Hand-over note after the visit to the rehabilitation hire firm

They rent treatment machines to hospitals and to patients at home, and want a portable, worn machine that slowly bends and straightens four fingers after hand surgery. The physiotherapist is there on the first day only, so it must suit the next patient without spare parts. We plan 500 a year, left hand first.

What it must do:
- Take the fingers from straight to a full fist: 90 degrees at the knuckle, 110 at the middle joint, 70 at the end joint. The thumb stays free.
- Do a full bend-and-straighten cycle in 30 s or less at top speed.
- Turn back when the fingers resist. The therapist sets the level, up to 38 N in total, and the machine must never push harder than set.
- After any single fault, the push must still be limited.
- Fit palms 76 to 102 mm wide and support the forearm.
- Weigh no more than 660 g as worn, and stand no more than 70 mm above the back of the hand.
- Let the soft parts that touch skin come off without tools between patients.

It is used indoors, dry, and wiped with a damp cloth.

It plugs into their existing hand control, which gives 8 to 9 V and allows 5 W. The plug is a six-pole push-pull type, size 0B: poles 1 and 5 supply, 3 and 4 serial line, 2 and 6 the loop that the stop key opens.

They will pay a price that leaves us about 900 euros of works cost. We are a small precision-mechanics shop. We can't pay for a mould for any part longer than 140 mm, and two fitters build everything, so nobody has time to set joints one by one.

# The design

**What the brief comes down to**

The fingertips follow an inward spiral, and the machine must follow it with 38 N at the tips. It may weigh 660 g, so every motor counts. The forces must close through the hand, because the forearm is only a support.

**Leading four fingers with one drive**

1. *One bar across the fingertips.* A glove with tendons would be lighter on the fingers. But a tendon 8 mm off the knuckle, with the fingertip 90 mm out, needs 38 × 90 / 8 = 430 N, pressed into healing skin. Hinges along each finger would mean twelve joints to align per patient. A bar needs no alignment: each fingertip is banded to an acetal slide that turns and runs on it.

2. *Three links, one motor.* A single swinging arm draws an arc, not a spiral. A motor at each of three joints would add two gearmotors of 110 g, a third of the allowed mass. Instead, crossed rods make each link curl the next. The first joint, A1, moves 40 degrees, A2 about 53 and A3 about 116. The slides turn on the bar for the rest of the fist.

3. *Arm beside the little finger, motor across the hand.* This keeps the arm away from the thumb. The gearmotor is 72 mm long; standing up, it alone would exceed the 70 mm height. Lying along the hand, it would need a right-angle stage.

**Torque at A1**

4. The rods add their motion, so the bar travels 235 to 295 mm per radian of A1 with the bar in the end link's first hole. 38 N × 0.295 m = 11.2 N m, about 13 with friction. The 22 mm gearhead gives 3.4 N m, too little alone. A pinion of 11 teeth on a 65-tooth sector gives 3.4 × 65/11 × 0.9 = 18.1 N m.

5. The total ratio is 1620 × 65/11 = 9,570. At 3 degrees a second the motor turns at about 4,790 rpm. The gearing holds the pose, so there is no brake.

6. The output shaft only rocks, so PTFE-lined bushes replace ball bearings. Its 10 mm shank, bored to 7, bears 94 MPa in torsion at 14 N m. A potentiometer on its inner end reads the angle, and a pin in a slot stops the arm 1 degree outside the controller's limits.

**Rods that time the links**

7. The pins' positions set the timing, so the fitters adjust nothing. I size the rods for 38 N in the sixth, longest hole: an estimated 1,290 N in the first and 865 N in the second. That is 1,290 / (5 × 5) = 52 MPa on the first rod's bushes. Both rods are 42CrMo4, bought at 30 HRC. The first is milled, because it winds round screw posts and bends at every stroke; the second is straight and cut by laser.

8. The first and middle links are trays of 7075 aluminium that enclose the rods, away from fingers and cloth.

**A bar that changes hands**

9. The bar is a 4 mm rod of 420 stainless steel. 38 N about 85 mm out gives 3.2 N m, or 3,200 / 6.28 = 510 MPa at the end link. It is therefore bent soft and hardened to 48 HRC. Six holes at 6 mm pitch suit finger length. A spring-held blade drops into a notch in the bar, and a thumb lifts it.

**Fitting the next patient**

10. The motor unit slides about 25 mm along the hand and 12.5 mm across it. The wrist hinge swings 18 degrees, and the forearm rail slides 26 mm. All are clamped before the motor runs.

11. The hand and forearm shells are cut flat and draped hot over formers. The forearm shell, at nearly 150 mm, is too long for our mould limit. The hand shell could be moulded, but a former costs far less, and the cost aim decides it. Moulds are kept for the housing halves (130 mm), the spine on the forearm, the slides and the clips.

12. The wrist arch that carries the hand rail is 3 mm 7075. I count no help from the hand straps there: 38 N × 220 mm = 8.4 N m. Nor do I for the forearm rail, which with the straps open could see 38 N × 300 mm = 11.4 N m. At 4 mm thick it would reach 560 MPa and bend. It is 5 mm thick: 560 × (4/5)² = 358 MPa, for 3 g more; 7075-T6 yields at about 500.

**Never more than the set force**

13. The drive board mirrors the motor's current. The controller reverses at the current that the set force needs in the first hole, where the lever is shortest. A longer hole therefore reverses earlier, never later, and no hole has to be entered.

14. The resistor that takes the mirrored current, with the 3.3 V rail, also fixes the bridge's own limit at 0.41 A, about 14 N m, whatever the controller does. The controller also reverses if the potentiometer stands still under power for 2 s. The stop key's loop feeds the bridge directly.

**Wires**

No wire runs along the arm. A harness goes from the socket to the board, two leads go to the motor and a three-core lead to the potentiometer. All plug into the board with keyed connectors.

**Making**

- Milled aluminium: links, lid, gear case, motor plate, chassis, carriage, hand rail, end link. Where one side reaches them, seats that must line up are cut in one set-up.
- Laser-cut: slotted rail, arches (then rolled), lock blade, keeper, second rod.
- Gears: 16MnCr5. The pinion is hardened all over; the sector only at its rim, because its hub is pressed on the shaft.
- Moulded: housing halves (ABS), spine (PC), slides (acetal), clips (TPE).
- Bought: gearmotor, potentiometer, socket, knobs, wrapped bushes, dowels, binding.

**Assembly and service**

1. Join the shells, arches and rails; add the wrist stop screws and the carriage.
2. Fit bushes, gearmotor, chassis and pinion to the motor plate.
3. Pass the output shaft through the gear case, press on the sector, close the case and clip the shaft.
4. Fit the potentiometer, board and rear housing. Plug in the leads while the front is open, then close it.
5. Build the arm aside and fix it with two screws. It comes off by the same two.
6. Set the unit on the carriage and press in the cross rods. Add pads and straps.
7. Thread slides and clips on the bar, insert it, and fit the blade, cap and keeper.

**Check against the brief**

- Full fist: to be tested on hands. The axes sweep about 208 degrees; the slides must supply the rest.
- Left hand first: met, the model is for a left hand.
- Thumb free: not shown. Nothing is attached to it, but the bar's end runs about 40 mm past the index finger on the thumb's side. It has to be tried in a fist, and shortened if it touches.
- Cycle: met by calculation, 2 × 40 / 3 = 27 s of the 30 allowed.
- 38 N reversal: to be tested in the first hole, 13 N m needed against 14 allowed. Missed in longer holes, where it reverses sooner, in the sixth at about 0.6 of the set force. There 38 N × 0.46 m and friction ask about 20 N m, above the drive's 18.1: will the hire firm accept that for long fingers?
- Never above the set force: to be tested; it rests on the friction estimate. Without friction, 13 N m would push 13 / 0.295 = 44 N, so the reversal current must be set from the lowest friction measured.
- Single fault: partly missed. If the controller fails, the bridge's limit means at most 14 / 0.235 = 60 N. If the resistor fails shorted, both current limits are lost; so they may be if the 3.3 V regulator fails high. If the bridge itself fails shorted, only the 0.75 A fuse and the stop key remain. A second current sensor, in a motor lead and with its own reference, must open its own switch ahead of the bridge; its trip level and its place on the board have to be worked out, and its trip delay has to be tested.
- Palm 76 to 102 mm, forearm support, next patient without spare parts: to be tested on wearers.
- Mass: missed. The estimate is about 760 g; the steel drive and the milled arm are the cause. The machine must lose 100 g, and whatever the second current sensor adds; where has to be worked out part by part.
- Height: met, 18.3 + 36.5 + 3 + 5 = 63 mm from skin to housing top, under 70.
- Soft parts: met. Upper pad, hand pad and finger wraps come off. The straps close by hook and loop at both ends, because a sewn end would keep them on the shells. The lower pad is sewn to the two forearm straps and comes off with them.
- Damp wiping: to be tested. The seam laps but has no seal.
- Supply: met, 0.41 A × 9 V = 3.7 W for the motor, plus 15 mA for the electronics: 3.8 W of 5. The socket is the six-pole 0B, its poles wired as asked.
- Mould limit: met, 130 mm at the longest against 140.
- No setting of joints: met for the arm, which its pins time. The play of the carriage's slot is still set by hand, with one screw.
- Works cost: not costed; it has to be worked out for 500 a year, against 900 euros, before release. One motor, draped shells, bushes and laser-cut parts serve it.

Weak spots, both open:
- Play in the bushes and the mesh sums to an estimated 5 mm at the bar. What that takes from the fist has to be measured.
- With the carriage set back and a long hole, the bar meets the wrist strap in the last 1 to 2 degrees, so the therapist must then set the bending limit 3 degrees lower, and the instructions must say so. That takes about 19 degrees off the axes' sweep. Moving the strap would only bring the bar onto the heel of the hand. Whether long fingers still close fully has to be tried; if not, the bar's bends must change.

**Too heavy, and one fault from pushing too hard**

The second current sensor and the saving of 100 g aren't yet in the model that follows. Both hold up its release.

design.py (build123d, millimetres) builds the pieces and their assembly, and ends with product, the parts list, where each made piece names the folder of its shop programs. Its other words: bodies: what moves as one, the first standing still; joins: how the copies of a body hold; joints: a tree, each at 0 in the pose drawn; holds_by: the pair that keeps a setting, or hand, or load; stops: copies that meet at the end of a range; loops: pins that close a linkage; couples: gears, screws, belts and cables; cables: drawn only; order: each copy with the way it comes from, and how far; show: about six seconds of the product at work; stands: false if it is held, hung or bolted down; slack: loose by nature, but captive; along: threaded on before the wire is fixed; in_place: wound, tied or threaded where it sits; yearly: how many are made in a year; spec: the ratings, loads, sizes and flows of such a product; turn: leaves its place by turning; drives: what moves each axis; tools: tool points with their payload. Part 1 of 3:

FILE: design.py
"""Portable hand motion machine: a motor unit on a forearm splint curls three links, coupled by rods, whose bar leads four fingertips."""
import math
from functools import cache
from typing import NamedTuple

from build123d import *


# x runs across the hand toward the little finger, y toward the elbow. Sizes count from the middle of the motor housing.
HEIGHT = 127.9  # of the housing above the floor, as worn
FIT, PRESS, LEAD_IN = 0.04, 0.02, 0.3  # play of squares and running fits; interference of dowels; chamfer of seats

# Motor housing
HOUSING_HALF_LENGTH, HOUSING_HALF_HEIGHT, HOUSING_FRONT, HOUSING_REAR, SEAM = 65, 18.3, -24.5, 26.7, 3
WALL, DRAFT, END_DRAFT, END_RADIUS, ARM_END_RADIUS = 2, 1, 3, 6.5, 1.2
BROW_RADIUS, CHIN_RADIUS, BACK_RADIUS = 14, 7, 17.8
LAP, LAP_WALL = 1.2, 0.92  # lapped seam
GRIP_GROOVES, GRIP_RADIUS, GRIP_SWEEP, GRIP_DEPTH = [side * (27 + 4.5 * k) for side in (-1, 1) for k in range(5)], 4.5, 16.5, 0.4
NOSE_WIDTH, NOSE_FRONT, NOSE_TOP, NOSE_SCREW_Z = 14, -28.5, -2.5, -14.5
CASE_SCREWS = [(-57.5, 9.5), (-57.5, -9.5)]  # x, z
BACK_SCREW_X, BACK_SEAT_Y = 53.5, 23.9
SOCKET_X, SOCKET_SEAT_Y, SOCKET_THREAD = -50, 24.9, 9  # size 0B push-pull socket

# Gears: involute, module to DIN 780
MODULE, PRESSURE_ANGLE, BACKLASH, END_PLAY = 0.6, 25, 0.03, 0.2
PINION_TEETH, PINION_SHIFT, PINION_TIP, PINION_NECK, NECK_RADIUS, HOB_RUN_OUT = 11, 0.6, 8.25, 5.8, 1.5, 7.5
SECTOR_TEETH, SECTOR_KEPT, SECTOR_WIDTH, SECTOR_HUB, TOOTH_CHAMFER = 65, 11, 12.8, 7.2, 0.3
SECTOR_RIM, SECTOR_STEP, SECTOR_BLEND, SECTOR_HOLE, SECTOR_HOLES = 16, 2, 0.5, 4.2, [(8.7, 4.6), (8.7, -4.6)]  # inside the rim, both faces stand back by the step
SPLINE, SPLINE_FORM, SPLINE_LENGTH, CHIP_ROOM = 6, (0.5, 10, 30, 0.45), 5.5, 0.7  # DIN 5480 6 x 0.5 x 30 x 10: module, teeth, pressure angle, shift
tip = lambda teeth, shift=0: MODULE * (teeth / 2 + 1 + shift)

# Shafts and pins, and their wrapped bushes to ISO 3547 (bore, outside, length)
SHAFT, SHAFT_SQUARE, SHAFT_COLLAR, JOURNAL, PINION_JOURNAL, AXLE, STUD, ROD_PIN, PIN, NECK, SQUARE = 10, 8, 7.6, 6, 5, 8, 6, 5, 4, 8, 6
SHAFT_BUSH, INNER_BUSH, PINION_BUSH, INNER_FLANGE = (SHAFT, 12, 8), (JOURNAL, 8, 7), (PINION_JOURNAL, 7, 4), (12, 1)
JOURNAL_BUSH, LID_BUSH, SHORT_BUSH = (AXLE, 10, 4), (AXLE, 10, 6), (PIN, 5.5, 3)
LONG_BUSH, ANCHOR_BUSH, CLEVIS_BUSH = (ROD_PIN, 7, 5), (ROD_PIN, 7, 4), (PIN, 5.5, 4)
BUSH_PLAY, F7 = 0.03, 0.02  # a pressed-in bush is so much over its size, and a shaft for it so much under; bought pins are h6
BRONZE_PRESS, BRONZE_CLOSES = 0.03, 0.02  # a turned bush closes as it is pressed in, and is reamed so much larger
SHAFT_HEAD, SHAFT_HEAD_SCREWS, SHAFT_HOLLOW = (23, 11, 3, 4.5), [(8, 0), (-8, 0)], (7, 19)  # length, width, corner, depth; diameter, depth
DOWEL_PINS = {"Stop": (PIN, 10), "Ground": (ROD_PIN, 14), "Crank": (ROD_PIN, 20), "Clevis": (PIN, 8)}  # diameter, length

# Drive, in a frame on A1: u toward the motor, v up, w along x
A1_Y, MOTOR_U = -9.5, MODULE * (PINION_TEETH + SECTOR_TEETH) / 2
OPEN, CLOSED, OVERRUN = -15, 25, 1  # A1 from the pose drawn: from fingers bent back by 15 degrees to a fist, whose three joints sum to 270
MOTOR_FACE_X, MOTOR_PLATE_X, CASE_X, CASE_FLOOR_X, CASE_WEB_X, CASE_BOSS_X = 28, 39, 45, 58.5, 62.5, 67.4
SECTOR_X, CASE_SEAT_X, MOTOR_SEAT_X, SHAFT_END_X, CASE_BOSS, CASE_LUG = 45.4, 51.3, 40, 28.5, 8, 4.5
STOP_RADIUS, STOP_BOSS, STOP_SLOT, DOWEL = 13, 3.6, 3, 2.5
GEARHEAD, GEARHEAD_LENGTH, MOTOR, MOTOR_LENGTH, MOTOR_PILOT, PILOT_SEAT, MOTOR_BOSS = 22, 48, 17, 24, 14, 1.6, 8.2
MOTOR_SCREWS = [(8.5 * math.cos(math.radians(a)), 8.5 * math.sin(math.radians(a))) for a in (60, 180, 300)]
CASE_FRONT_SCREWS, CASE_REAR_SCREWS = [(-10, 5), (-10, -5)], [(21.9, 11.8), (21.9, -11.8)]
THROUGH_DOWEL, CASE_DOWEL, REAR_POST, PINION_ROOM = (-10, 0), (30.6, -3.6), 15, (5.3, 16)  # the room's corner and width
PLATE_POCKET = (10.5, 11.3), 14, 5.4  # centre, length, width
POT_SCREWS, POT_SHAFT, POT_FLAT, POT_LEAF, POT_HUB = [(0, 9.5), (0, -9.5)], 4, 1.5, 0.3, 8.4
POT_FRONT, POT_BACK, POT_SET_SCREW, POT_END = 3.3, 7.5, 9.1, 10.7  # from the motor plate
CHASSIS_SCREWS, CHASSIS_DOWEL = [(-6.3, -12.3), (6.7, -12.3)], (11.7, -12.3)
UPRIGHT_X, UPRIGHT_U, UPRIGHT_V, GUSSET = 31, (-12.2, -7.7), (-12.5, 7.5), 8

# Chassis and motor mount
DECK_X, DECK_Y, SPINE_REAR, SPINE_TOP, SPINE_BOTTOM = (-26, 19), (-19, 16), 4.5, -9.5, -15.3
LUGS = [(-26, -21), (-18, -14.5), (-11.5, -8), (15, 19)]
ROD, ROD_Y, ROD_Z, LUG_RADIUS, LUG_ROUND, CHANNEL = 4, (-14, 12), -22, 3.5, 3, 6
BOARD_X, BOARD_Y, BOARD_Z, BOARD_THICK, BOARD_SCREWS = (-42, 24), (-20.5, -0.5), -8, 1.6, [(-22, -15.8), (19, -15.8)]
CONNECTORS = {"Harness": (6, -37, -10.5, 90), "Motor": (2, -24, -4.5, 0), "Sensor": (3, 14, -5, 0)}  # JST GH: poles, x, y, angle
HEADER_HEIGHT, PLUG_TOP = 4.05, 7.3
SPLINT_X = -6  # centre of the splint
RAIL_Y, RAIL_BOTTOM, RAIL_HEAD_Z, RAIL_TOP, RAIL_WIDTH, RAIL_NECK, RAIL_STOP_Y, RAIL_SCREW_Y = (-28, 64), -36.5, -32, -28, 14, 9, 40, -24
CARRIAGE_Y, CARRIAGE_WIDTH, CARRIAGE_BOTTOM, CARRIAGE_ROOF, POST_X, POST_TOP = (-17.5, 18), 21, -34.5, -25.8, (-6, 4.5), -18.7
BRIDGE_WIDTH, BRIDGE_TOP = 12, -21.8  # across the carriage's roof, midway between the cross rods
SLOT_PLAY, SIDE_SCREW_Y, GIB_SCREW_Y, SHELL_SCREW_Y, TONGUE_SCREW_Y = 0.1, (-10, 8), 12, (-9, 12), (44, 60)

# Arm, each link in a frame on its own axis: u along it, v toward the palm
LINK_1_ANGLE, LINK_2_ANGLE, LINK_3_ANGLE = 41, 35, 40  # below level
LINK_1, LINK_2 = 70.4, 33
PLATE_X, PLATE, LINK_1_OUTER_X, LINK_1_WIDTH, LINK_1_HEAD, LINK_WALL, EYE_WALL, WEB = 66, 1.5, 80, 22, 17, 1.5, 1.25, 1.8  # the wall is thinner where a rod's eye passes it
LINK_1_X, COVER_SCREWS, POST = PLATE_X + PLATE, [(27, 0), (52.5, 0)], 2
PLATE_SCREW, LINK_POCKETS = (-10, -10), [(14, 24.5), (29.5, 50), (55, 64.5)]
HEAD_POCKET, END_POCKET = (11.7, 16, 4.4), (9.8, -85, 75, 7.4)  # v, length, width; radius, from, sweep, width
LINK_2_X, LID_X, LID, OVAL_SMALL, OVAL_LARGE, COVER = 51.5, 64.2, 3, 15, 16.5, 0.5
LID_POCKET = (19.5, 1.5), 10, 22  # centre, length, width
LID_SCREWS, LID_DOWEL = [(-12.2, 2), (22, -13.4), (42, 10.5)], (44.5, -8)
CAP, CAP_SHOULDER, CAP_RIM, CAP_THICK, SHAFT_THREAD = 12, 9, 1, 2.1, 7
END_LINK_X, END_LINK, END_LINK_EDGES, END_LINK_TIP = 67.5, 6.5, (-6, 7.5), (49, 58)
BAR_HOLES, BAR_HOLE = [(21 + 6 * k, 3.5) for k in range(6)], 4.1
BLADE, BLADE_LIFT, BLADE_SCREW, NOTCH = 1, 4, (39.5, -3.3), 1
BLADE_SETBACK, BLADE_TAB, TAB_ROOT, TAB_HEIGHT = 2.5, (25, 35), -6.7, 3.5  # from the link's end face; thumb tab
KEEPER, KEEPER_WIDTH, KEEPER_ALONG, KEEPER_THREAD, KEEPER_RADIUS = 0.3, 9, 5, 5.3, 1.2
KEEPER_LEG, KEEPER_REACH, KEEPER_ANGLE, KEEPER_FREE = 4.7, 6.2, 96, 4  # free, it is bent so many degrees further

# Coupling rods. Each crosses its link, from a pin on the body before to a crank on the link after: radius and angle of both, as drawn
COUPLING_1, COUPLING_2 = ((10.5, 85), (8.8, -90)), ((9.2, 58), (4.4, -122))
EYE, CLEVIS_EYE, EYE_BLEND, SHANK, ROD_PLAY, EYE_PLAY = 4.7, 4.2, 2, 4.8, 0.3, 0.2
# Both edges of the first rod, which winds round the posts of the cover screws and is deepest where it bows: u, v, radius
ROD_1_EDGES = [(17, 3, 30), (31.5, 7, 14), (45.5, -1.3, 12), (59, 1, 20), (72, 2, 0)], [(18, -2.2, 30), (32, 0.5, 10), (45, -8.1, 14), (60, -3.9, 20), (72, -3, 0)]
ROD_1_X, ROD_2_X, AXLE_END_X, ANCHOR_END_X = LINK_1_X + END_PLAY, 57.3, 76.3, 77.5
AXLE_HEAD, AXLE_HEAD_X, AXLE_THREAD, AXLE_HOLLOW, AXLE_BOSS, BUSH_BOSS, PIN_BOSS = 10.6, (52.1, 53.1), 6, (5, 12), 3.9, 6.4, 4.2
CRANK, CRANK_X, CRANK_BRIDGE, LID_FLANGE = 16, (55.1, 64.1), (120, 2.5), (13, 1.2)  # the bridge between its webs: angle from the pin, distance from the axis

# Finger bar, in a frame on its hole in the end link: corners of its centre line, and the radius at each
BAR = 4
BAR_CORNERS = [(0, 0, 9.5), (0, 0, -15), (2.5, -24, -23), (-18, -37, -24), (-35, -12, -28), (-4, 0, -31), (9, 0, -73), (11, 0, -129), (-30, 0, -158)]
BAR_RADII = [8, 13, 13, 13, 13, 90, 55]
BLOCK_LENGTH, BLOCK_WIDTH, BLOCK_LIP, BLOCK_TOP, BLOCK_SCREW_Z = 8.5, 8, 3, -5.5, -4
CLIPS_AT = (106, 247)  # along the bar from its locked end
CLIP, CLIP_BORE, CLIP_WALL, CLIP_WIDTH = 8, BAR - 0.4, 1.6, 3
FINGERS = [(207, -5, 68), (175, -7, 60), (151, -2, 62), (127, 5.5, 46)]  # along the bar, bar's place in the slot, finger's slope
SLIDE_LENGTH, SLIDE_WIDTH, SLIDE_HEIGHT, SLOT_LENGTH, SLOT_Z, SLIDE_FLOOR = 26, 11, 10.2, 21, 6.2, 1.1
WRAP, WRAP_RADIUS, WRAP_LENGTH, BAND, BAND_WIDTH = 2, 7, 35, 1, 10
WRAP_LAP, BAND_LAP, NAP = 100, 60, 0.1  # degrees that their ends run on past the finger's underside; gap between layers of hook and loop

# Wrist arches and forearm rail, in frames on the wrist hinge
WRIST_Y, WRIST_Z, FOREARM_TILT, WRIST_RANGE = 76, -80, 4.5, (-12, 6)
ARCH, INNER_ARCH, ARCH_GAP, DISC, DISC_RADIUS = 2.5, 3, 0.8, 1, 10
OUTER_HALF, OUTER_TOP, OUTER_RADIUS, OUTER_BAND, OUTER_DISC = 45, 45.5, 30, (4, 18), 11.5
INNER_HALF, INNER_TOP, INNER_RADIUS, INNER_BAND = OUTER_HALF - ARCH_GAP - INNER_ARCH, RAIL_BOTTOM - WRIST_Z - INNER_ARCH, 26, (-5, 10)
INNER_LEG, TONGUE_TIP, TONGUE_ROOT = -10.5, 16, 42  # front edge of the legs; widths of the tongue under the hand rail
WRIST_STOP, WRIST_STOP_RADIUS, WRIST_STOP_ANGLE = 4, 12.1, 12  # screws in the middle of the outer arch's band, so far behind the upright
HEAD_WIDTH, HEAD_Y, HEAD_TAB, HEAD_SCREWS = 20, 37, 4, [(-5, 11), (5, 11)]
SLOTTED_RAIL, SLOTTED_RAIL_WIDTH, SLOTTED_RAIL_Y, RAIL_KNOB_Y, RAIL_STUDS_Y, RAIL_RANGE = 5, 12, (21, 113), 28, (64, 84), (-22, 4)
KNOB, KNOB_HEAD, KNOB_COLLAR, KNOB_NECK, KNOB_STUD = 12.5, 5, 8, 6, 8

# Shells, pads and straps
PAD, SHELL, HAND_SHEET, STRAP, STRAP_TURN, BINDING, STRAP_SLOT, SHORT_TAIL = 5, 2.5, 3, 1.5, 1.6, 6, 3.6, 42
FOREARM = [(-10, 31, 32.5, -19), (190, 44.5, 32.5, -60)]  # y, half width, top and bottom of the room for the forearm
FOREARM_RADII = {30: 22, 60: 18, 90: 15, 120: 15, 150: 18, 180: 22}
FOREARM_TOP = FOREARM[0][2] + PAD + SHELL
RIB, RIB_HALF, RIB_SLOPE, RIB_ROUND, GATE_LAND, RIB_Y = 4, 10.5, 22, 1.8, 1, (HEAD_Y + RAIL_RANGE[1] + 0.3, 124)
FOREARM_SHELL = [(0, 38, 0), (34, 38, 30), (50, 44, 20), (62, 43, 4), (69, 71, 6), (52, 76, 12), (32, 62, 22), (15, 68, 3), (17, 108, 12), (36, 125, 50),
                 (56, 139, 25), (71, 141, 5), (80, 176, 5), (58, 187, 12), (28, 152, 40), (8, 148, 12), (0, 148, 0)]
UPPER_PAD = [(24, 3, 30), (54.5, 9, 2), (62.5, 68, 36), (97, 115, 24), (99.5, 152, 2), (76, 180, 30), (30, 185, 40), (12, 199, 20)]
CUFF_END, ELBOW_END = (48, 6), (96, 200)  # of the upper pad's bindings; its sides lie against the lower pad's
LOWER_PAD = [(20, -6, 25), (42, -5, 9), (51, 66, 30), (30, 120, 30), (40, 164, 16), (16, 176, 14)]
FOREARM_STRAPS = {"front": (52, 20, 4), "rear": (152, 25, 2)}  # y under the arm, width, height of its slots
HAND_FACETS = [(18, 10, 0, 0, 30), (52, 34, -7.8, -0.1, 16), (84, 48, -25.7, -0.16, 16)]  # angle, x and z at HAND_FACETS_Y, taper, outer radius
HAND_FACETS_Y = -10
HAND_WING = [(46, 14, 3), (52, 21, 6), (68, 22, 5), (60, 54, 5), (47, 51, 6), (36, 24, 16), (10, 20, 40)]
HAND_SHELL = [(-51, 6, 3), (-43, -25, 4), (8, -14, 36), (26, -18, 10), (29, -35, 4), (44, -37, 4), (50, -6, 6), *HAND_WING, *((-x, y, r) for x, y, r in HAND_WING[::-1])]
HAND_PAD = [(12, -17, 40), (31, -20, 6), (30, 4, 10), (46, 14, 5), (44, 27, 6), (24, 20, 20)]
HAND_STRAPS = {"palm": (-27, 20, -14), "wrist": (39, 20, -35)}  # y under the hand, width, height of its slots
SIDE_BLOCK, SIDE_BLOCK_Y, SIDE_BLOCK_FROM, SIDE_BLOCK_SCREWS, ACCESSORY_HOLE = (15, 12, 9), -1, 14.5, [(2.8, -3), (2.8, 3)], (9, 4.1)


# ---------------------------------------------------------------- sheet work: a flat blank, folded over a former
NEUTRAL, NEUTRAL_SHARP = 0.5, 0.38  # rolled and hot-formed sheet keeps its length in the middle, a sharp bend nearer its inside


class Bend(NamedTuple):
    """A bend of a blank. It begins at `start` and runs `length` along `way`; a positive angle folds up."""
    start: Vector
    way: Vector
    angle: float
    radius: float
    length: float
    axis: Axis

    def curl(self, share=1.0):
        """Takes the flat at that share of the bend to where it lies after bending."""
        about = Pos(self.axis.position)
        return about * Location((0, 0, 0), self.axis.direction, self.angle * share) * about.inverse() * Pos(self.way * (-self.length * share))


def bend(start, way, angle, radius, t, neutral=NEUTRAL):
    start, way = Vector(start), Vector(way).normalized()
    axis = Axis((start.X, start.Y, t + radius if angle > 0 else -radius), (way.Y, -way.X, 0))
    return Bend(start, way, angle, radius, math.radians(abs(angle)) * (radius + neutral * t), axis)


def facet(angle, reach, taper=0.0):
    """A face of a former round the y axis: its angle from the top, its distance at y = 0, and how that grows along y."""
    across = Vector(math.sin(math.radians(angle)), 0, math.cos(math.radians(angle)))
    return Plane(across * reach, x_dir=(across.Z, 0, -across.X), z_dir=across - Vector(0, taper, 0))


def moved(place, point):
    return (place * Pos(point)).position


def lie(base, chain):
    """Where the blank lies after a chain of bends."""
    place = base.location
    for b in chain:
        place = place * b.curl()
    return place


def over(base, faces, t, before=(), up=False):
    """The bends that take a blank from the base over further (face, radius) of a former; up: the blank lies on it face down, after the bends `before`."""
    chain, sense = [*before], -1 if up else 1
    for face, radius in faces:
        here = Plane(lie(base, chain))
        point, normal = here.to_local_coords(face.origin), here.to_local_coords(here.origin + face.z_dir * sense)
        way, angle = Vector(normal.X, normal.Y).normalized() * sense, math.acos(normal.Z)
        corner = sense * point.dot(normal) / math.sin(angle)
        chain.append(bend(way * (corner - (radius + t * up) * math.tan(angle / 2)), way, -sense * math.degrees(angle), radius, t))
    return chain


class Blank(NamedTuple):
    """A flat outline, its thickness, the plane of the part that stays flat, and the chains of bends that leave it."""
    flat: Face
    t: float
    base: Plane
    chains: list

    def point(self, x, y, z):
        """Where a point of the flat lies after bending."""
        point, place = Vector(x, y, z), self.base.location
        for chain in self.chains:
            if (point - chain[0].start).dot(chain[0].way) > 0:
                for b in chain:
                    share = (point - b.start).dot(b.way) / b.length
                    place = place * b.curl(min(max(share, 0), 1))
                    if share < 1:
                        break
                break
        return moved(place, point)


def between(faces, b, low, high):
    """The parts of flat faces that lie from low to high past the start of a bend."""
    side = Vector(-b.way.Y, b.way.X) * 900
    strip = Face(Wire.make_polygon([b.start + b.way * d + side * s for d, s in ((low, -1), (high, -1), (high, 1), (low, 1))]))
    return [part for face in faces for common in [face.intersect(strip)] if common for part in common.faces()]


def curled(faces, b, t):
    """The bent zone of a blank: a ring segment, trimmed square to the sheet along the blank's edges."""
    zone = between(faces, b, -0.2, b.length + 0.2)
    share = lambda p: (p - b.start).dot(b.way) / b.length
    lift = lambda p, z: moved(b.curl(share(p)), (p.X, p.Y, z))
    along = [(e @ (k / 4) - b.start).dot(b.axis.direction) for f in zone for e in f.edges() for k in range(5)]
    ends = [b.start + b.axis.direction * v for v in (min(along) - 3, max(along) + 3)]
    ring = Solid.revolve(Face(Wire.make_polygon([*ends, *(p + Vector(0, 0, t) for p in ends[::-1])])), abs(b.angle), b.axis if b.angle > 0 else -b.axis)
    cuts = [[e @ (k / 12) for k in range(13)] for f in zone for e in f.edges() if -0.19 < share(e @ 0.5) * b.length < b.length + 0.19]
    knives = [Face.make_surface_from_curves(*(Edge.make_spline([lift(p, z) for p in cut], parameters=list(range(13))) for z in (-0.3, t + 0.3))) for cut in cuts]
    inside = [lift(sum(corners, Vector()) / 3, t / 2) for f in between(faces, b, 0, b.length) for points, triangles in [f.tessellate(0.02)]
              for corners in [max(([points[i] for i in three] for three in triangles), key=lambda c: (c[1] - c[0]).cross(c[2] - c[0]).length)]]
    return [part for part in ring.split(Compound(knives), Keep.ALL) if any(part.is_inside(p) for p in inside)]


def folded(blank):
    """The solid that a blank becomes."""
    middle, parts = [blank.flat], []
    plate = lambda faces, place: [place * Solid.extrude(f, (0, 0, blank.t)) for f in faces]
    for chain in blank.chains:
        rest, place = between(middle, chain[0], -1, 900), blank.base.location
        middle = between(middle, chain[0], -900, 0)
        for b, after in zip(chain, [*chain[1:], None]):
            if not between(rest, b, 0, 900):
                break
            parts += [place * part for part in curled(rest, b, blank.t)]
            place, flat = place * b.curl(), between(rest, b, b.length, 900)
            parts += plate(between(flat, after, -900, 0) if after else flat, place)
            rest = between(rest, b, b.length - 1, 900)
    first, *others = plate(middle, blank.base.location) + parts
    return first.fuse(*others, tol=2e-3)


def outline(corners, mirrored=False):
    """A flat face through (x, y, corner radius); mirrored: the corners give the half at +x."""
    corners = [*corners, *((-x, y, r) for x, y, r in corners[::-1] if x)] if mirrored else corners
    with BuildSketch() as sketch:
        Polygon(*[c[:2] for c in corners], align=None)
        for x, y, r in corners:
            if r:
                fillet(sketch.vertices().sort_by_distance((x, y, 0))[0], r)
    return sketch.face()


def drilled(flat, holes, slots=()):
    """A flat face less round holes (x, y, diameter) and slots (from, to, width)."""
    with BuildSketch() as sketch:
        add(flat)
        for x, y, d in holes:
            with Locations((x, y)):
                Circle(d / 2, mode=Mode.SUBTRACT)
        for a, b, width in slots:
            with Locations((Vector(a) + Vector(b)) / 2):
                SlotCenterPoint((0, 0), (Vector(b) - Vector(a)) / 2, width, mode=Mode.SUBTRACT)
    return sketch.face()


def formed(blank):
    """A sheet piece from its blank."""
    with BuildPart() as piece:
        add(folded(blank))
    return piece.part


def polar(radius, angle, centre=(0, 0)):
    return centre[0] + radius * math.cos(math.radians(angle)), centre[1] + radius * math.sin(math.radians(angle))


def tapped(size, depth=None):
    """Tapped holes at the current locations: through, or blind with the tap drill running on."""
    Hole(size / 2, depth)
    if depth:
        Hole((size - THREAD_PITCH[size]) / 2, depth + 1.6 * THREAD_PITCH[size])


def countersunk(size):
    """Clearance holes for ISO 10642 screws at the current locations."""
    CounterSinkHole(CLEARANCE[size] / 2, 1.12 * size, counter_sink_angle=90)


def seat(diameter, depth=None):
    """Reamed or bored seats with a lead-in, at the current locations; under a blind reamed one the drill runs on."""
    CounterSinkHole(diameter / 2, diameter / 2 + LEAD_IN, depth, 90)
    if depth and diameter < 7:
        Hole(round(diameter - 0.2, 1) / 2, depth + 0.6)


THREAD_PITCH, CLEARANCE = {2: 0.4, 2.5: 0.45, 3: 0.5, 4: 0.7}, {2: 2.2, 2.5: 2.7, 3: 3.4, 4: 4.5}
CLINCH_HOLE, T_NUT, T_NUT_FLANGE = 5.4, 5.5, 1.5


# ---------------------------------------------------------------- splint
def forearm_facet(angle, layer):
    """A face of the forearm's former, `layer` above the skin."""
    a = math.radians(angle)
    (y0, near), (y1, far) = [(y, (top + low) / 2 * math.cos(a) + math.hypot(half * math.sin(a), (top - low) / 2 * math.cos(a))) for y, half, top, low in FOREARM]
    taper = (far - near) / (y1 - y0)
    return facet(angle, near - taper * y0, taper).offset(layer)


def round_forearm(flat, t, layer, first, steps):
    """A blank laid on the forearm from the top (first = 0) or from below (180), so many faces to each side."""
    base = forearm_facet(first, layer)
    return Blank(flat, t, base, [over(base, [(forearm_facet(first + side * 30 * k, layer), FOREARM_RADII[abs(first - 30 * k) or 180] + layer) for k in range(1, steps + 1)], t) for side in (1, -1)])


def hand_facet(number, side, layer):
    """A face of the hand's former and its bend radius, `layer` above the outside of the hand shell."""
    angle, x, z, taper, radius = HAND_FACETS[number]
    reach = x * math.sin(math.radians(angle)) + z * math.cos(math.radians(angle)) - taper * HAND_FACETS_Y
    return facet(side * angle, reach, taper).offset(layer), radius + layer


def round_hand(flat, t, layer):
    base = Plane.XY.offset(layer)
    return Blank(flat, t, base, [over(base, [hand_facet(k, side, layer) for k in range(len(HAND_FACETS))], t) for side in (1, -1)])


def strap(base, faces, y, width, slot_z):
    """Webbing that passes under the limb, up inside both wings, out through their slots and back on itself; base and faces carry its outer layer.
    Both tails hold by hook and loop, so that the strap comes off; the long one, on the thumb's side, is pulled tight. Gives the blank and each slot's ends."""
    middle, layer, chains, turns, slots = Vector(0, y), STRAP + NAP, [], {}, []
    inner = base.offset(-layer)
    for side in (1, -1):
        (*free, (wing, last)), way = faces(side), Vector(side, 0)
        chain = over(inner, [*((face.offset(-layer), radius - layer) for face, radius in free), (wing.offset(-STRAP - 2 * STRAP_TURN), last - layer)], STRAP)
        place = lie(inner, chain)
        rise = moved(place, middle + way).Z - moved(place, middle).Z
        turns[side] = bend(middle + way * ((slot_z - moved(place, middle).Z) / rise), way, 180, STRAP_TURN, STRAP)
        back = [*zip([base, *(face for face, _ in free)], (radius for _, radius in faces(side)))][::-1] + faces(-side)[:-1]
        chains.append(over(inner, [(face.offset(STRAP), radius) for face, radius in back], STRAP, [*chain, turns[side]], up=True))
        slots.append([moved(place, turns[side].start + way * (STRAP_SLOT / 2 - 0.2) + Vector(-way.Y, way.X) * s * (width / 2 - 0.5) + Vector(0, 0, STRAP + 2 * STRAP_TURN)) for s in (1, -1)])
    tails = {1: turns[1].start.X - turns[-1].start.X - SHORT_TAIL, -1: SHORT_TAIL}
    right, left = (turns[side].start.X + side * (turns[side].length + tails[side]) for side in (1, -1))
    return Blank(outline([(right, y - width / 2, 0), (right, y + width / 2, 0), (left, y + width / 2, 0), (left, y - width / 2, 0)]), STRAP, inner, chains), slots


@cache
def forearm_strap(which):
    y, width, slot_z = FOREARM_STRAPS[which]
    faces = lambda side: [(forearm_facet(180 + side * 45, PAD + 0.8), 24), (forearm_facet(180 + side * 90, PAD + SHELL + 0.1), 16)]
    return strap(forearm_facet(180, PAD + 0.1), faces, y, width, slot_z)


@cache
def hand_strap(which):
    y, width, slot_z = HAND_STRAPS[which]
    if which == "palm":
        faces = lambda side: [*([(facet(220, 61, 0.35), 12), (facet(262, 50, 0.1), 6)] if side > 0 else [(facet(100, 47, 0.1), 6)]), (hand_facet(1, -side, 0.1)[0], 4)]
        return strap(facet(171, 44, 0.35), faces, y, width, slot_z)
    faces = lambda side: [(facet(180 + side * 45, 72, -0.1), 20), (hand_facet(2, -side, 0.1)[0], 12)]
    return strap(facet(180, 66, 0.05), faces, y, width, slot_z)


def strap_slots(blank, straps):
    """The slots of a shell's blank for straps, each given with the number of bends before its wing."""
    slots = []
    for (_, ends), bends in straps:
        for pair in ends:
            wing = lie(blank.base, blank.chains[pair[0].X < 0][:bends]).inverse()
            slots.append((*(tuple(moved(wing, p))[:2] for p in pair), STRAP_SLOT))
    return slots


@cache
def forearm_shell_blank():
    blank = round_forearm(outline(FOREARM_SHELL, True), SHELL, PAD, 0, 3)
    return blank._replace(flat=drilled(blank.flat, [(0, y, T_NUT) for y in RAIL_STUDS_Y], strap_slots(blank, [(forearm_strap(w), 3) for w in FOREARM_STRAPS])))


def shell_ridge():
    """The outside of the forearm shell along its top, as a solid."""
    with BuildPart() as ridge:
        with Locations((0, sum(RIB_Y) / 2, FOREARM_TOP)):
            Box(80, RIB_Y[1] - RIB_Y[0] + 50, 30, align=(Align.CENTER, Align.CENTER, Align.MAX))
        for side in (1, -1):
            split(bisect_by=forearm_facet(side * 30, PAD + SHELL), keep=Keep.BOTTOM)
        fillet(ridge.edges().group_by(Axis.Z)[-1].sort_by(SortBy.LENGTH)[-2:], FOREARM_RADII[30] + PAD + SHELL)
    return ridge.part


def side_block_place(side):
    """The side block stands on the hand shell's shoulder; its x runs outward."""
    face = hand_facet(0, side, 0)[0]
    corner = Vector(side * HAND_FACETS[0][1], SIDE_BLOCK_Y, 0)
    return Plane(corner + face.x_dir * side * SIDE_BLOCK_FROM, x_dir=face.x_dir * side, z_dir=face.z_dir).location


@cache
def hand_shell_blank():
    blank = round_hand(outline(HAND_SHELL), HAND_SHEET, -HAND_SHEET)
    holes = [(0, y, CLEARANCE[3]) for y in SHELL_SCREW_Y]
    for side, chain in zip((1, -1), blank.chains):
        holes += [(*tuple(moved(lie(blank.base, chain[:1]).inverse() * side_block_place(side), p))[:2], CLEARANCE[2.5]) for p in SIDE_BLOCK_SCREWS]
    return blank._replace(flat=drilled(blank.flat, holes, strap_slots(blank, [(hand_strap("palm"), 2), (hand_strap("wrist"), 3)])))


def upper_pad_blank():
    return round_forearm(outline(UPPER_PAD, True), PAD, 0, 0, 5)


def lower_pad_blank():
    return round_forearm(outline(LOWER_PAD, True), PAD, 0, 180, 4)


def hand_pad_blank():
    return round_hand(outline(HAND_PAD, True), PAD, -HAND_SHEET - PAD)


def make_forearm_shell():
    return formed(forearm_shell_blank())


def make_spine():
    """Two rounded ribs, joined behind the slotted rail, that guide it and stiffen the shell's neck. They are moulded apart and bonded on"""
    (front, rear), top, stop = RIB_Y, FOREARM_TOP + RIB, SLOTTED_RAIL_Y[1] + RAIL_RANGE[1] + 0.3
    with BuildPart() as spine:
        with BuildSketch(Plane.XY.offset(top)):
            add(outline([(RIB_HALF, 0, 0), (RIB_HALF, rear, RIB_HALF - 1)], True))
        extrude(amount=-3 * RIB, taper=-RIB_SLOPE)
        with BuildSketch(Plane.XY.offset(FOREARM_TOP)) as channel:
            with Locations((0, stop)):
                RectangleRounded(SLOTTED_RAIL_WIDTH + 0.4, 2 * stop, 3, align=(Align.CENTER, Align.MAX))
        extrude(channel.sketch, 2 * RIB, taper=-DRAFT, mode=Mode.SUBTRACT)
        extrude(channel.sketch, -RIB, mode=Mode.SUBTRACT)
        fillet([e for e in spine.edges().group_by(Axis.Z)[-1] if e.center().Y > 1], RIB_ROUND)
        split(bisect_by=Plane((0, front, FOREARM_TOP - RIB), z_dir=(0, 1, -math.tan(math.radians(END_DRAFT)))))
        split(bisect_by=Plane((0, rear + GATE_LAND, FOREARM_TOP), z_dir=(0, -1, -math.tan(math.radians(END_DRAFT)))))
        add(shell_ridge(), mode=Mode.SUBTRACT)
    return spine.part


def make_hand_shell():
    return formed(hand_shell_blank())


def make_upper_pad():
    return formed(upper_pad_blank())


def make_lower_pad():
    return formed(lower_pad_blank())


def make_hand_pad():
    return formed(hand_pad_blank())


def make_front_strap():
    return formed(forearm_strap("front")[0])


def make_rear_strap():
    return formed(forearm_strap("rear")[0])


def make_palm_strap():
    return formed(hand_strap("palm")[0])


def make_wrist_strap():
    return formed(hand_strap("wrist")[0])


def bent_line(corners, radii=None):
    """Straights and tangent arcs along corners; without radii, each arc takes nearly half of its shorter straight."""
    edges, last = [], corners[0]
    for k, (before, corner, after) in enumerate(zip(corners, corners[1:], corners[2:])):
        into, out = (corner - before).normalized(), (after - corner).normalized()
        back = radii[k] * math.tan(math.radians(into.get_angle(out)) / 2) if radii else 0.47 * min((corner - before).length, (after - corner).length)
        edges += [Edge.make_line(last, corner - into * back), Edge.make_tangent_arc(corner - into * back, into, corner + out * back)]
        last = corner + out * back
    return [*edges, Edge.make_line(last, corners[-1])]


def make_binding(blank, end=None, sunk=0.5):
    """Corded binding, sewn round the edge of a pad: all round, with its two ends butted, or across from `end` to the same place on the other side."""
    edge = blank.flat.outer_wire().offset_2d(BINDING / 2 - 0.6)
    count = round(edge.length / 4.5)
    flat = [edge @ (0.001 + 0.998 * k / count) for k in range(count + 1)]
    if end:
        flat = sorted((p for p in flat[1:] if abs(p.X) < end[0] and abs(p.Y - end[1]) < 50), key=lambda p: p.X)
    points = [blank.point(p.X, p.Y, blank.t / 2 - sunk) for p in flat]
    corners = points[:1]
    for point, after in zip(points[1:], points[2:]):
        if (point - corners[-1]).get_angle(after - point) > 3:
            corners.append(point)
    seam = bent_line([*corners, points[-1]])
    with BuildPart() as binding:
        with BuildSketch(Plane(seam[0] @ 0, z_dir=seam[0] % 0)):
            Circle(BINDING / 2)
        sweep(path=Wire(seam))
    return binding.part


def arch(flat, t, half, top, radius):
    base = Plane.XY.offset(top)
    return Blank(flat, t, base, [over(base, [(facet(side * 90, half), radius)], t) for side in (1, -1)])


def arch_pivot(t, half, top, radius):
    """How far along an arch's blank its pivot lies."""
    return half + top - 2 * radius + math.pi / 2 * (radius + NEUTRAL * t)


OUTER_FORM, INNER_FORM = (ARCH, OUTER_HALF, OUTER_TOP, OUTER_RADIUS), (INNER_ARCH, INNER_HALF, INNER_TOP, INNER_RADIUS)
OUTER_PIVOT, INNER_PIVOT = arch_pivot(*OUTER_FORM), arch_pivot(*INNER_FORM)
WRIST_STOP_AT = polar(WRIST_STOP_RADIUS, 90 - WRIST_STOP_ANGLE)  # y, z


def outer_arch_blank():
    rear, front = OUTER_BAND[1], OUTER_BAND[0]
    with BuildSketch() as flat:
        add(outline([(OUTER_PIVOT - 34, front, 40), (OUTER_PIVOT, -9, 0), (OUTER_PIVOT, 10, 0), (OUTER_PIVOT - 14, 9, 12), (OUTER_PIVOT - 34, rear, 40)], True))
        with Locations((OUTER_PIVOT, 0), (-OUTER_PIVOT, 0)):
            Circle(OUTER_DISC)
            Circle(CLEARANCE[4] / 2 - 0.1, mode=Mode.SUBTRACT)
    return arch(flat.face(), *OUTER_FORM)


def inner_arch_blank():
    """Its tongue widens toward the band, as the bending moment from the hand rail grows."""
    front, rear, tongue = *INNER_BAND, TONGUE_SCREW_Y[0] - WRIST_Y - 5
    corners = [(TONGUE_TIP / 2, tongue, 3), (TONGUE_ROOT / 2, front, 13), (INNER_PIVOT - 30, front, 12), (INNER_PIVOT - 20, INNER_LEG, 10),
               (INNER_PIVOT + DISC_RADIUS, INNER_LEG, 10), (INNER_PIVOT + DISC_RADIUS, rear, 10)]
    holes = [*((side * INNER_PIVOT, 0, CLINCH_HOLE - 0.4) for side in (1, -1)), *((0, y - WRIST_Y, CLEARANCE[3]) for y in TONGUE_SCREW_Y)]
    first, last = (FOREARM_TILT - WRIST_STOP_ANGLE - a for a in WRIST_RANGE)
    with BuildSketch() as flat:
        add(drilled(outline(corners, True), holes))
        for side in (1, -1):  # the wrist's stop screws run in these slots
            SlotArc(CenterArc((side * INNER_PIVOT, 0), WRIST_STOP_RADIUS, 90 + side * (90 + first), side * (last - first), mode=Mode.PRIVATE), WRIST_STOP + 0.2, mode=Mode.SUBTRACT)
    return arch(flat.face(), *INNER_FORM)


def make_outer_arch():
    with BuildPart() as piece:
        add(folded(outer_arch_blank()))
        with Locations(Plane.XY.offset(OUTER_TOP).rotated((0, 180, 0))), Locations(*HEAD_SCREWS):
            countersunk(2.5)
        with Locations(Plane.YZ.offset(OUTER_HALF + ARCH)), Locations(WRIST_STOP_AT):
            tapped(WRIST_STOP)
    return piece.part


def make_inner_arch():
    with BuildPart() as piece:
        add(folded(inner_arch_blank()))
        with Locations(Plane.YZ.offset(INNER_HALF + INNER_ARCH)):
            Hole(CLINCH_HOLE / 2)
    return piece.part


def friction_disc_blank():
    return Blank(drilled(Face(Wire.make_circle(DISC_RADIUS)), [(0, 0, 4.3)]), DISC, Plane.XY, [])


def make_friction_disc():
    """A self-adhesive facing on the outer arch, squeezed against the inner one by the wrist knob."""
    return formed(friction_disc_blank())


RAIL_SLOT = RAIL_STUDS_Y[0] - RAIL_RANGE[1] + 0.2, RAIL_STUDS_Y[1] - RAIL_RANGE[0] - 0.2


def slotted_rail_blank():
    half, (front, rear) = SLOTTED_RAIL_WIDTH / 2, SLOTTED_RAIL_Y
    flat = drilled(outline([(half, front, 1), (half, rear, 4)], True), [], [((0, RAIL_SLOT[0]), (0, RAIL_SLOT[1]), 4.4)])
    return Blank(flat, SLOTTED_RAIL, Plane.XY, [])


def make_slotted_rail():
    with BuildPart() as rail:
        extrude(slotted_rail_blank().flat, SLOTTED_RAIL, dir=(0, 0, 1))
        with Locations((0, RAIL_KNOB_Y, SLOTTED_RAIL)):
            tapped(4)
    return rail.part


HEAD_SEAT = FOREARM_TOP + SLOTTED_RAIL + 4  # where the knob bears on the rail head


def make_rail_head():
    """Steps down from the outer arch to the slotted rail, which lies in its groove."""
    seat, (front, step) = OUTER_TOP + ARCH, OUTER_BAND
    with BuildPart() as head:
        with BuildSketch(Plane.XY.offset(FOREARM_TOP + 1)):
            with Locations((0, (front + HEAD_Y) / 2)):
                RectangleRounded(HEAD_WIDTH, HEAD_Y - front, 3)
        extrude(amount=seat + HEAD_TAB - FOREARM_TOP - 1)
        with Locations((0, step + 0.2, seat)):
            Box(40, 40, 40, align=(Align.CENTER, Align.MAX, Align.MAX), mode=Mode.SUBTRACT)
        with Locations((0, step + 3, HEAD_SEAT)):
            Box(40, 40, 40, align=(Align.CENTER, Align.MIN, Align.MIN), mode=Mode.SUBTRACT)
        with Locations((0, RAIL_KNOB_Y, FOREARM_TOP + SLOTTED_RAIL)):
            Box(SLOTTED_RAIL_WIDTH + 0.25, 40, 10, align=(Align.CENTER, Align.CENTER, Align.MAX), mode=Mode.SUBTRACT)
            Hole(CLEARANCE[4] / 2)
        with Locations(*((x, y, seat) for x, y in HEAD_SCREWS)):
            tapped(2.5)
    return head.part


def make_side_block():
    """Holds the leg of a blocking accessory; a knob screws in from its outer end. Its screws end flush with its top."""
    length, width, high = SIDE_BLOCK
    with BuildPart() as block:
        with BuildSketch():
            with Locations((length / 2, 0)):
                RectangleRounded(length, width, 2)
        extrude(amount=high)
        chamfer(block.edges().group_by(Axis.Z)[-1], 1)
        with Locations(Plane.XZ), Locations((ACCESSORY_HOLE[0], high / 2)):
            Hole(ACCESSORY_HOLE[1] / 2)
        with Locations(Plane.YZ.offset(length)), Locations((0, high / 2)):
            Hole(2, length - ACCESSORY_HOLE[0])
        with Locations(*SIDE_BLOCK_SCREWS):
            tapped(2.5)
    return block.part


def make_hand_rail():
    """T-section on the back of the hand; the carriage stops against its full-width rear part."""
    (front, rear), high = RAIL_Y, RAIL_TOP - RAIL_BOTTOM
    with BuildPart() as rail:
        with BuildSketch():
            with Locations((0, (front + rear) / 2)):
                RectangleRounded(RAIL_WIDTH, rear - front, 1)
        extrude(amount=high)
        with BuildSketch():
            with Locations(*((side * (RAIL_NECK / 2 + 5), RAIL_STOP_Y - 50) for side in (1, -1))):
                RectangleRounded(10, 100, 1.6)
        extrude(amount=RAIL_HEAD_Z - RAIL_BOTTOM, mode=Mode.SUBTRACT)
        with BuildSketch():  # lightening pockets
            screws = RAIL_SCREW_Y, *SHELL_SCREW_Y, *TONGUE_SCREW_Y
            for a, b in zip(screws, screws[1:]):
                with Locations((0, (a + b) / 2)):
                    SlotOverall(b - a - 6.5, 6, rotation=90)
        extrude(amount=high - WEB, mode=Mode.SUBTRACT)
        with Locations(Plane.XY.rotated((180, 0, 0))), Locations(*((0, -y) for y in (*SHELL_SCREW_Y, *TONGUE_SCREW_Y))):
            tapped(3, 6.4)
        with Locations((0, RAIL_SCREW_Y, high)):
            tapped(3)
    return rail.part


def make_carriage():
    """Runs on the hand rail; its two posts carry the cross rods of the motor unit. The bridge between them keeps the clamp screws from spreading its slot."""
    (front, rear), half = CARRIAGE_Y, CARRIAGE_WIDTH / 2
    with BuildPart() as carriage:
        with BuildSketch(Plane.XY.offset(CARRIAGE_BOTTOM)):
            with Locations((SPLINT_X, (front + rear) / 2)):
                Rectangle(CARRIAGE_WIDTH, rear - front)
        extrude(amount=CARRIAGE_ROOF - CARRIAGE_BOTTOM)
        with BuildSketch(Plane.XY.offset(CARRIAGE_ROOF)):
            with Locations(*((sum(POST_X) / 2, y) for y in ROD_Y)):
                Rectangle(POST_X[1] - POST_X[0], 2 * LUG_RADIUS)
            with Locations((sum(POST_X) / 2, rear)):
                Rectangle(POST_X[1] - POST_X[0], 2 * LUG_RADIUS, align=(Align.CENTER, Align.MAX))
        extrude(amount=POST_TOP - CARRIAGE_ROOF)
        with BuildSketch(Plane.XY.offset(CARRIAGE_ROOF)):
            with Locations((SPLINT_X, sum(ROD_Y) / 2)):
                Rectangle(CARRIAGE_WIDTH, BRIDGE_WIDTH)
        extrude(amount=BRIDGE_TOP - CARRIAGE_ROOF)
        with BuildSketch(Plane.XZ):
            with Locations((SPLINT_X, RAIL_TOP)):
                Rectangle(RAIL_WIDTH + SLOT_PLAY, RAIL_TOP - RAIL_HEAD_Z + SLOT_PLAY, align=(Align.CENTER, Align.MAX))
                Rectangle(RAIL_NECK + 2 * SLOT_PLAY, 20, align=(Align.CENTER, Align.MAX))
        extrude(amount=30, both=True, mode=Mode.SUBTRACT)
        with Locations(Plane.YZ.offset(SPLINT_X + half)):
            with Locations(*((y, ROD_Z) for y in ROD_Y)):
                Hole(ROD / 2)
            with Locations(*((y, (RAIL_TOP + RAIL_HEAD_Z) / 2) for y in SIDE_SCREW_Y)):
                Hole(1.5, half - RAIL_WIDTH / 2)
        with Locations(Plane((SPLINT_X - half, GIB_SCREW_Y, (RAIL_TOP + RAIL_HEAD_Z) / 2), z_dir=(-1, 0, 0))):  # a set screw takes up the slot's play
            Hole(1.5, half - RAIL_WIDTH / 2)
        with Locations(Plane((sum(POST_X) / 2, rear, ROD_Z), z_dir=(0, 1, 0))):
            Hole(1.5, rear - ROD_Y[1])
    return carriage.part


ROD_LENGTH, ROD_GRIP = LUGS[-1][1] - LUGS[0][0] - 1, LUGS[-1][1] - LUGS[-1][0]
ROD_STEPS = [(ROD - FIT - 0.8, -ROD_LENGTH), (ROD - FIT, 0.4 - ROD_LENGTH), (ROD - FIT, -ROD_GRIP - 0.2), (ROD + PRESS, -ROD_GRIP), (ROD + PRESS, 0), (5.8, 0), (5.8, 2)]


def make_cross_rod():
    """Knurled under its head and pressed into the first lug; the carriage slides on its middle."""
    with BuildPart() as rod:
        turned(ROD_STEPS)
    return rod.part


# ---------------------------------------------------------------- gears and shafts
def toothed(module, teeth, pressure_angle, shift, root, top, backlash):
    """A face with involute teeth between two radii, and a tooth on +x."""
    radius, pressure = module * teeth / 2, math.radians(pressure_angle)
    base = radius * math.cos(pressure)
    involute = lambda r: math.tan(a := math.acos(min(base / r, 1))) - a
    half = lambda r: math.degrees((module * (math.pi / 2 + 2 * shift * math.tan(pressure)) - backlash) / (2 * radius) + involute(radius) - involute(r))
    flank = [max(base, root) + (top - max(base, root)) * (k / 5) ** 1.5 for k in range(6)]
    with BuildSketch() as face:
        with BuildLine():
            for a in (360 * k / teeth for k in range(teeth)):
                for side in (1, -1):
                    Spline([polar(r, a + side * half(r)) for r in flank])
                    if root < base:
                        Line(polar(root, a + side * half(root)), polar(base, a + side * half(root)))
                CenterArc((0, 0), top, a - half(top), 2 * half(top))
                CenterArc((0, 0), root, a + half(root), 360 / teeth - 2 * half(root))
        make_face()
    return face.face()


def gear(teeth, shift, top=None):
    return toothed(MODULE, teeth, PRESSURE_ANGLE, shift, tip(teeth, shift) - 2.25 * MODULE, top or tip(teeth, shift), BACKLASH)


SPLINE_BORE = SPLINE - 2 * SPLINE_FORM[0]


def spline(hub):
    """The section of the spline in the hub or on the shaft; they centre on their flanks."""
    clear = 0 if hub else 0.1 * SPLINE_FORM[0]
    return toothed(*SPLINE_FORM, SPLINE_BORE / 2 - clear, SPLINE / 2 - clear, -FIT / 2 if hub else FIT / 2)


SECTOR_ANGLE = -(OPEN + CLOSED) / 2
PINION_ANGLE = (180 + (180 - SECTOR_ANGLE * SECTOR_TEETH) / PINION_TEETH) % (360 / PINION_TEETH)  # a gap meets the sector's middle tooth at mid travel


def turned(steps):
    """Revolves (diameter, z) corners about z; both ends close on the axis."""
    with BuildSketch(Plane.XZ) as section:
        Polygon((0, steps[0][1]), *((d / 2, z) for d, z in steps), (0, steps[-1][1]), align=None)
    revolve(section.sketch, Axis.Z)


def flats(across, low, high, angle=0):
    """Mills a square on a round shaft."""
    with BuildSketch(Plane.XY.offset(low)) as waste:
        Circle(20)
        Rectangle(across - FIT, across - FIT, rotation=angle, mode=Mode.SUBTRACT)
    extrude(waste.sketch, high - low, mode=Mode.SUBTRACT)


PINION_X = CASE_X + END_PLAY
PINION_WIDTH, PINION_END = CASE_FLOOR_X - END_PLAY - PINION_X, MOTOR_FACE_X + PILOT_SEAT + 0.1 - PINION_X
PINION_STEPS = [(SHAFT - F7 - 2 * LEAD_IN, PINION_END), (SHAFT - F7, PINION_END + LEAD_IN), (SHAFT - F7, -HOB_RUN_OUT), (PINION_TIP, -HOB_RUN_OUT),
                (PINION_TIP, PINION_WIDTH - TOOTH_CHAMFER), (PINION_TIP - 2 * TOOTH_CHAMFER, PINION_WIDTH), (PINION_JOURNAL - F7, PINION_WIDTH),
                (PINION_JOURNAL - F7, PINION_WIDTH + PINION_BUSH[2] - LEAD_IN), (PINION_JOURNAL - F7 - 2 * LEAD_IN, PINION_WIDTH + PINION_BUSH[2])]


def make_pinion():
    """Its teeth are cut on a solid shaft, run out in the neck's radius, and are topped so that they keep a land. The gearhead's spline ends in its hub, and carries torque only."""
    with BuildPart() as pinion:
        turned(PINION_STEPS)
        with BuildSketch(Plane.XZ) as neck:
            with Locations((PINION_NECK / 2, 0)):
                RectangleRounded(SHAFT, HOB_RUN_OUT, NECK_RADIUS, align=(Align.MIN, Align.MAX))
        revolve(neck.sketch, Axis.Z, mode=Mode.SUBTRACT)
        with BuildSketch(Plane.XY.offset(-NECK_RADIUS)) as gaps:
            Circle(PINION_TIP)
            add(gear(PINION_TEETH, PINION_SHIFT, PINION_TIP / 2 + 0.05), mode=Mode.SUBTRACT)
        extrude(gaps.sketch, NECK_RADIUS + PINION_WIDTH, mode=Mode.SUBTRACT)
        with Locations(Pos(0, 0, PINION_END) * Rot(180, 0, 0)):
            CounterSinkHole(SPLINE_BORE / 2, SPLINE / 2 + 0.1, SPLINE_LENGTH + CHIP_ROOM, 90)
        extrude(Pos(0, 0, PINION_END) * spline(hub=True), SPLINE_LENGTH, dir=(0, 0, 1), mode=Mode.SUBTRACT)
    return pinion.part


SECTOR_SQUARE = SHAFT_SQUARE - FIT - PRESS

def sector_bore():
    """A light press on the output shaft's flats and on its round corners; the square carries the torque."""
    with BuildSketch() as face:
        Rectangle(SECTOR_SQUARE, SECTOR_SQUARE)
        Circle((SHAFT - F7 - PRESS) / 2, mode=Mode.INTERSECT)
    return face.face()


def sector_outline():
    """Hub and rim, before the teeth are cut."""
    edge, top = 180 * SECTOR_KEPT / SECTOR_TEETH, tip(SECTOR_TEETH, -PINION_SHIFT)
    root = top - 2.25 * MODULE
    tangent = edge + math.degrees(math.acos(SECTOR_HUB / root))
    with BuildSketch() as face:
        Circle(SECTOR_HUB)
        Polygon(polar(SECTOR_HUB, -tangent), polar(root, -edge), polar(2 * top, -edge), polar(2 * top, edge), polar(root, edge), polar(SECTOR_HUB, tangent), align=None)
        Circle(top, mode=Mode.INTERSECT)
    return face.face()


def round_off(sketch, radius):
    """Fillets the corners in which bosses meet the wall of a pocket."""
    edges = sketch.face().outer_wire().order_edges()
    corners = [edge @ 0 for before, edge in zip([edges[-1], *edges], edges) if (before % 1).get_angle(edge % 0) > 3]
    fillet([sketch.vertices().sort_by_distance(corner)[0] for corner in corners], radius)


def sector_blank():
    """As it is milled: only the rim and the stop pin's boss have the full width."""
    with BuildPart() as recesses:
        with BuildSketch() as recess:
            Circle(SECTOR_RIM)
            with Locations((STOP_RADIUS, 0)):
                Circle(STOP_BOSS, mode=Mode.SUBTRACT)
            round_off(recess, 1.6)
        extrude(amount=SECTOR_STEP)
        fillet(recesses.edges().group_by(Axis.Z)[-1], SECTOR_BLEND)
        mirror(about=Plane.XY.offset(SECTOR_WIDTH / 2))
    with BuildPart() as blank:
        extrude(sector_outline(), SECTOR_WIDTH, dir=(0, 0, 1))
        add(recesses.part, mode=Mode.SUBTRACT)
        with Locations(*SECTOR_HOLES):
            Hole(SECTOR_HOLE / 2)
        with Locations((STOP_RADIUS, 0, SECTOR_WIDTH)):
            seat(PIN - PRESS)
    return blank.part


def make_sector():
    with BuildPart() as sector:
        add(sector_blank())
        extrude(gear(SECTOR_TEETH, -PINION_SHIFT), SECTOR_WIDTH, dir=(0, 0, 1), mode=Mode.INTERSECT)
        extrude(sector_bore(), SECTOR_WIDTH, dir=(0, 0, 1), mode=Mode.SUBTRACT)
    return sector.part


SHAFT_HEAD_X, CLIP_X, CLIP_GROOVE, CLIP_SEAT = ROD_1_X + LONG_BUSH[2] + ROD_PLAY, MOTOR_PLATE_X - INNER_FLANGE[1], 0.75, 5
SHAFT_SQUARE_X, JOURNAL_X = (SECTOR_X + SECTOR_STEP - 0.4, SECTOR_X + SECTOR_WIDTH - SECTOR_STEP), (CLIP_X - 2, CASE_X + 0.1)
SHAFT_SQUARE_ANGLE, POT_FLAT_ANGLE = SECTOR_ANGLE - LINK_1_ANGLE, -90 - LINK_1_ANGLE  # the flat faces up, as drawn
SHAFT_STEPS = [(POT_SHAFT - FIT - 2 * LEAD_IN, SHAFT_END_X), (POT_SHAFT - FIT, SHAFT_END_X + LEAD_IN), (POT_SHAFT - FIT, JOURNAL_X[0]),
               (JOURNAL - F7 - 2 * LEAD_IN, JOURNAL_X[0]), (JOURNAL - F7, JOURNAL_X[0] + LEAD_IN), (JOURNAL - F7, JOURNAL_X[1]), (SHAFT_COLLAR, JOURNAL_X[1]), (SHAFT_COLLAR, SHAFT_SQUARE_X[0]),
               (SHAFT - F7 - 2 * LEAD_IN, SHAFT_SQUARE_X[0]), (SHAFT - F7, SHAFT_SQUARE_X[0] + LEAD_IN), (SHAFT - F7, SHAFT_HEAD_X)]


def make_output_shaft():
    """From its inner end: flat for the potentiometer's set screw, clip groove, journal, collar, square for the sector, shank, and the head that drives the first link."""
    with BuildPart() as shaft:
        turned(SHAFT_STEPS)
        with BuildSketch(Plane.XY.offset(SHAFT_HEAD_X)):
            RectangleRounded(SHAFT_HEAD[0] - FIT, SHAFT_HEAD[1] - FIT, SHAFT_HEAD[2])
        extrude(amount=SHAFT_HEAD[3])
        with Locations((0, 0, SHAFT_HEAD_X + SHAFT_HEAD[3])):
            Hole(SHAFT_HOLLOW[0] / 2, SHAFT_HOLLOW[1])
            with Locations(*SHAFT_HEAD_SCREWS):
                tapped(3)
        flats(SHAFT_SQUARE, *SHAFT_SQUARE_X, SHAFT_SQUARE_ANGLE)
        with BuildSketch(Plane.XY.offset(CLIP_X - CLIP_GROOVE)):  # for an E-clip DIN 6799, size 5
            Circle(JOURNAL)
            Circle(CLIP_SEAT / 2, mode=Mode.SUBTRACT)
        extrude(amount=CLIP_GROOVE, mode=Mode.SUBTRACT)
        with Locations(Rot(0, 0, POT_FLAT_ANGLE) * Pos(POT_FLAT, 0, MOTOR_PLATE_X - POT_BACK)):
            Box(5, 10, 10, align=(Align.MIN, Align.CENTER, Align.MAX), mode=Mode.SUBTRACT)
    return shaft.part


# ---------------------------------------------------------------- housing, gear case and chassis
GROUND_PIN = polar(COUPLING_1[0][0], COUPLING_1[0][1] + LINK_1_ANGLE + 180)


def lobe(radius, centre, end):
    """A round on the origin and another at `centre`, joined by tangents."""
    way, lean = math.degrees(math.atan2(centre[1], centre[0])), math.degrees(math.asin((radius - end) / math.hypot(*centre)))
    with BuildSketch() as face:
        with BuildLine():
            near = CenterArc((0, 0), radius, way + 90 - lean, 180 + 2 * lean)
            far = CenterArc(centre, end, way - 90 + lean, 180 - 2 * lean)
            Line(near @ 1, far @ 0)
            Line(far @ 1, near @ 0)
        make_face()
    return face.face()


def housing_section(inset, side):
    """The housing seen from its end (y, z), `inset` inside its skin: the front half (side -1) or the rear (1), running on past the seam."""
    wall = (HOUSING_REAR if side > 0 else HOUSING_FRONT) - side * inset
    high = lambda y: HOUSING_HALF_HEIGHT - inset - side * (y - SEAM) * math.tan(math.radians(DRAFT))
    upper, lower, past = *((BACK_RADIUS, BACK_RADIUS) if side > 0 else (BROW_RADIUS, CHIN_RADIUS)), SEAM - side * 8
    return outline([(past, high(past), 0), (wall, high(wall), upper - inset), (wall, -high(wall), lower - inset), (past, -high(past), 0)])


@cache
def housing_body(inset, side, beyond=0.0):
    """One half of the housing as a solid, `inset` inside its skin, ending `beyond` the seam."""
    end = lambda y, draft: HOUSING_HALF_LENGTH - inset - side * (y - SEAM) * math.tan(math.radians(draft))
    with BuildPart() as body:
        with BuildSketch(Plane.YZ):
            add(housing_section(inset, side))
        extrude(amount=2 * HOUSING_HALF_LENGTH, both=True)
        with BuildSketch():
            add(outline([(-end(-40, END_DRAFT), -40, 0), (end(-40, DRAFT / 2), -40, 0), (end(40, DRAFT / 2), 40, 0), (-end(40, END_DRAFT), 40, 0)]))
        extrude(amount=40, both=True, mode=Mode.INTERSECT)
        for face, radius in zip((0, -1), (END_RADIUS - inset, ARM_END_RADIUS - inset)):
            if radius > 0:
                fillet([e for e in body.faces().sort_by(Axis.X)[face].edges() if side * (e.center().Y - SEAM) > -7.9], radius)
        split(bisect_by=Plane((0, SEAM - side * beyond, 0), z_dir=(0, side, 0)))
    return body.part


def across(y, side):
    """A sketch plane (x, z) at y, whose normal points to the seam from the front (side -1) or from the rear (1)."""
    return Plane((0, y, 0), x_dir=(1, 0, 0), z_dir=(0, -side, 0))


def window(side):
    """The opening in the floor that the chassis fills."""
    edge = DECK_Y[side > 0] + side * 0.2
    with BuildPart() as cut:
        with BuildSketch(across(edge, side)):
            with Locations((sum(DECK_X) / 2, -side * 20)):
                Rectangle(DECK_X[1] - DECK_X[0] + 0.4, 11)
        extrude(amount=abs(edge - SEAM) + 3, taper=-DRAFT)
    return cut.part


def nose(inset):
    """The boss under the front of the housing, running back to the seam."""
    with BuildPart() as boss:
        with BuildSketch(across(NOSE_FRONT + inset, -1)):
            with Locations((0, -NOSE_SCREW_Z)):
                Circle(NOSE_WIDTH / 2 - inset)
                Rectangle(NOSE_WIDTH - 2 * inset, NOSE_TOP - NOSE_SCREW_Z - inset, align=(Align.CENTER, Align.MAX))
        extrude(amount=SEAM - NOSE_FRONT - inset, taper=-DRAFT)
        with BuildSketch(Plane.YZ):  # its top slopes into the front wall
            Polygon((HOUSING_FRONT + inset, NOSE_TOP - inset), (NOSE_FRONT + inset - 1, NOSE_TOP - inset - 5), (NOSE_FRONT - 1, NOSE_TOP + 2), (HOUSING_FRONT + inset, NOSE_TOP + 2), align=None)
        extrude(amount=NOSE_WIDTH, both=True, mode=Mode.SUBTRACT)
    return boss.part
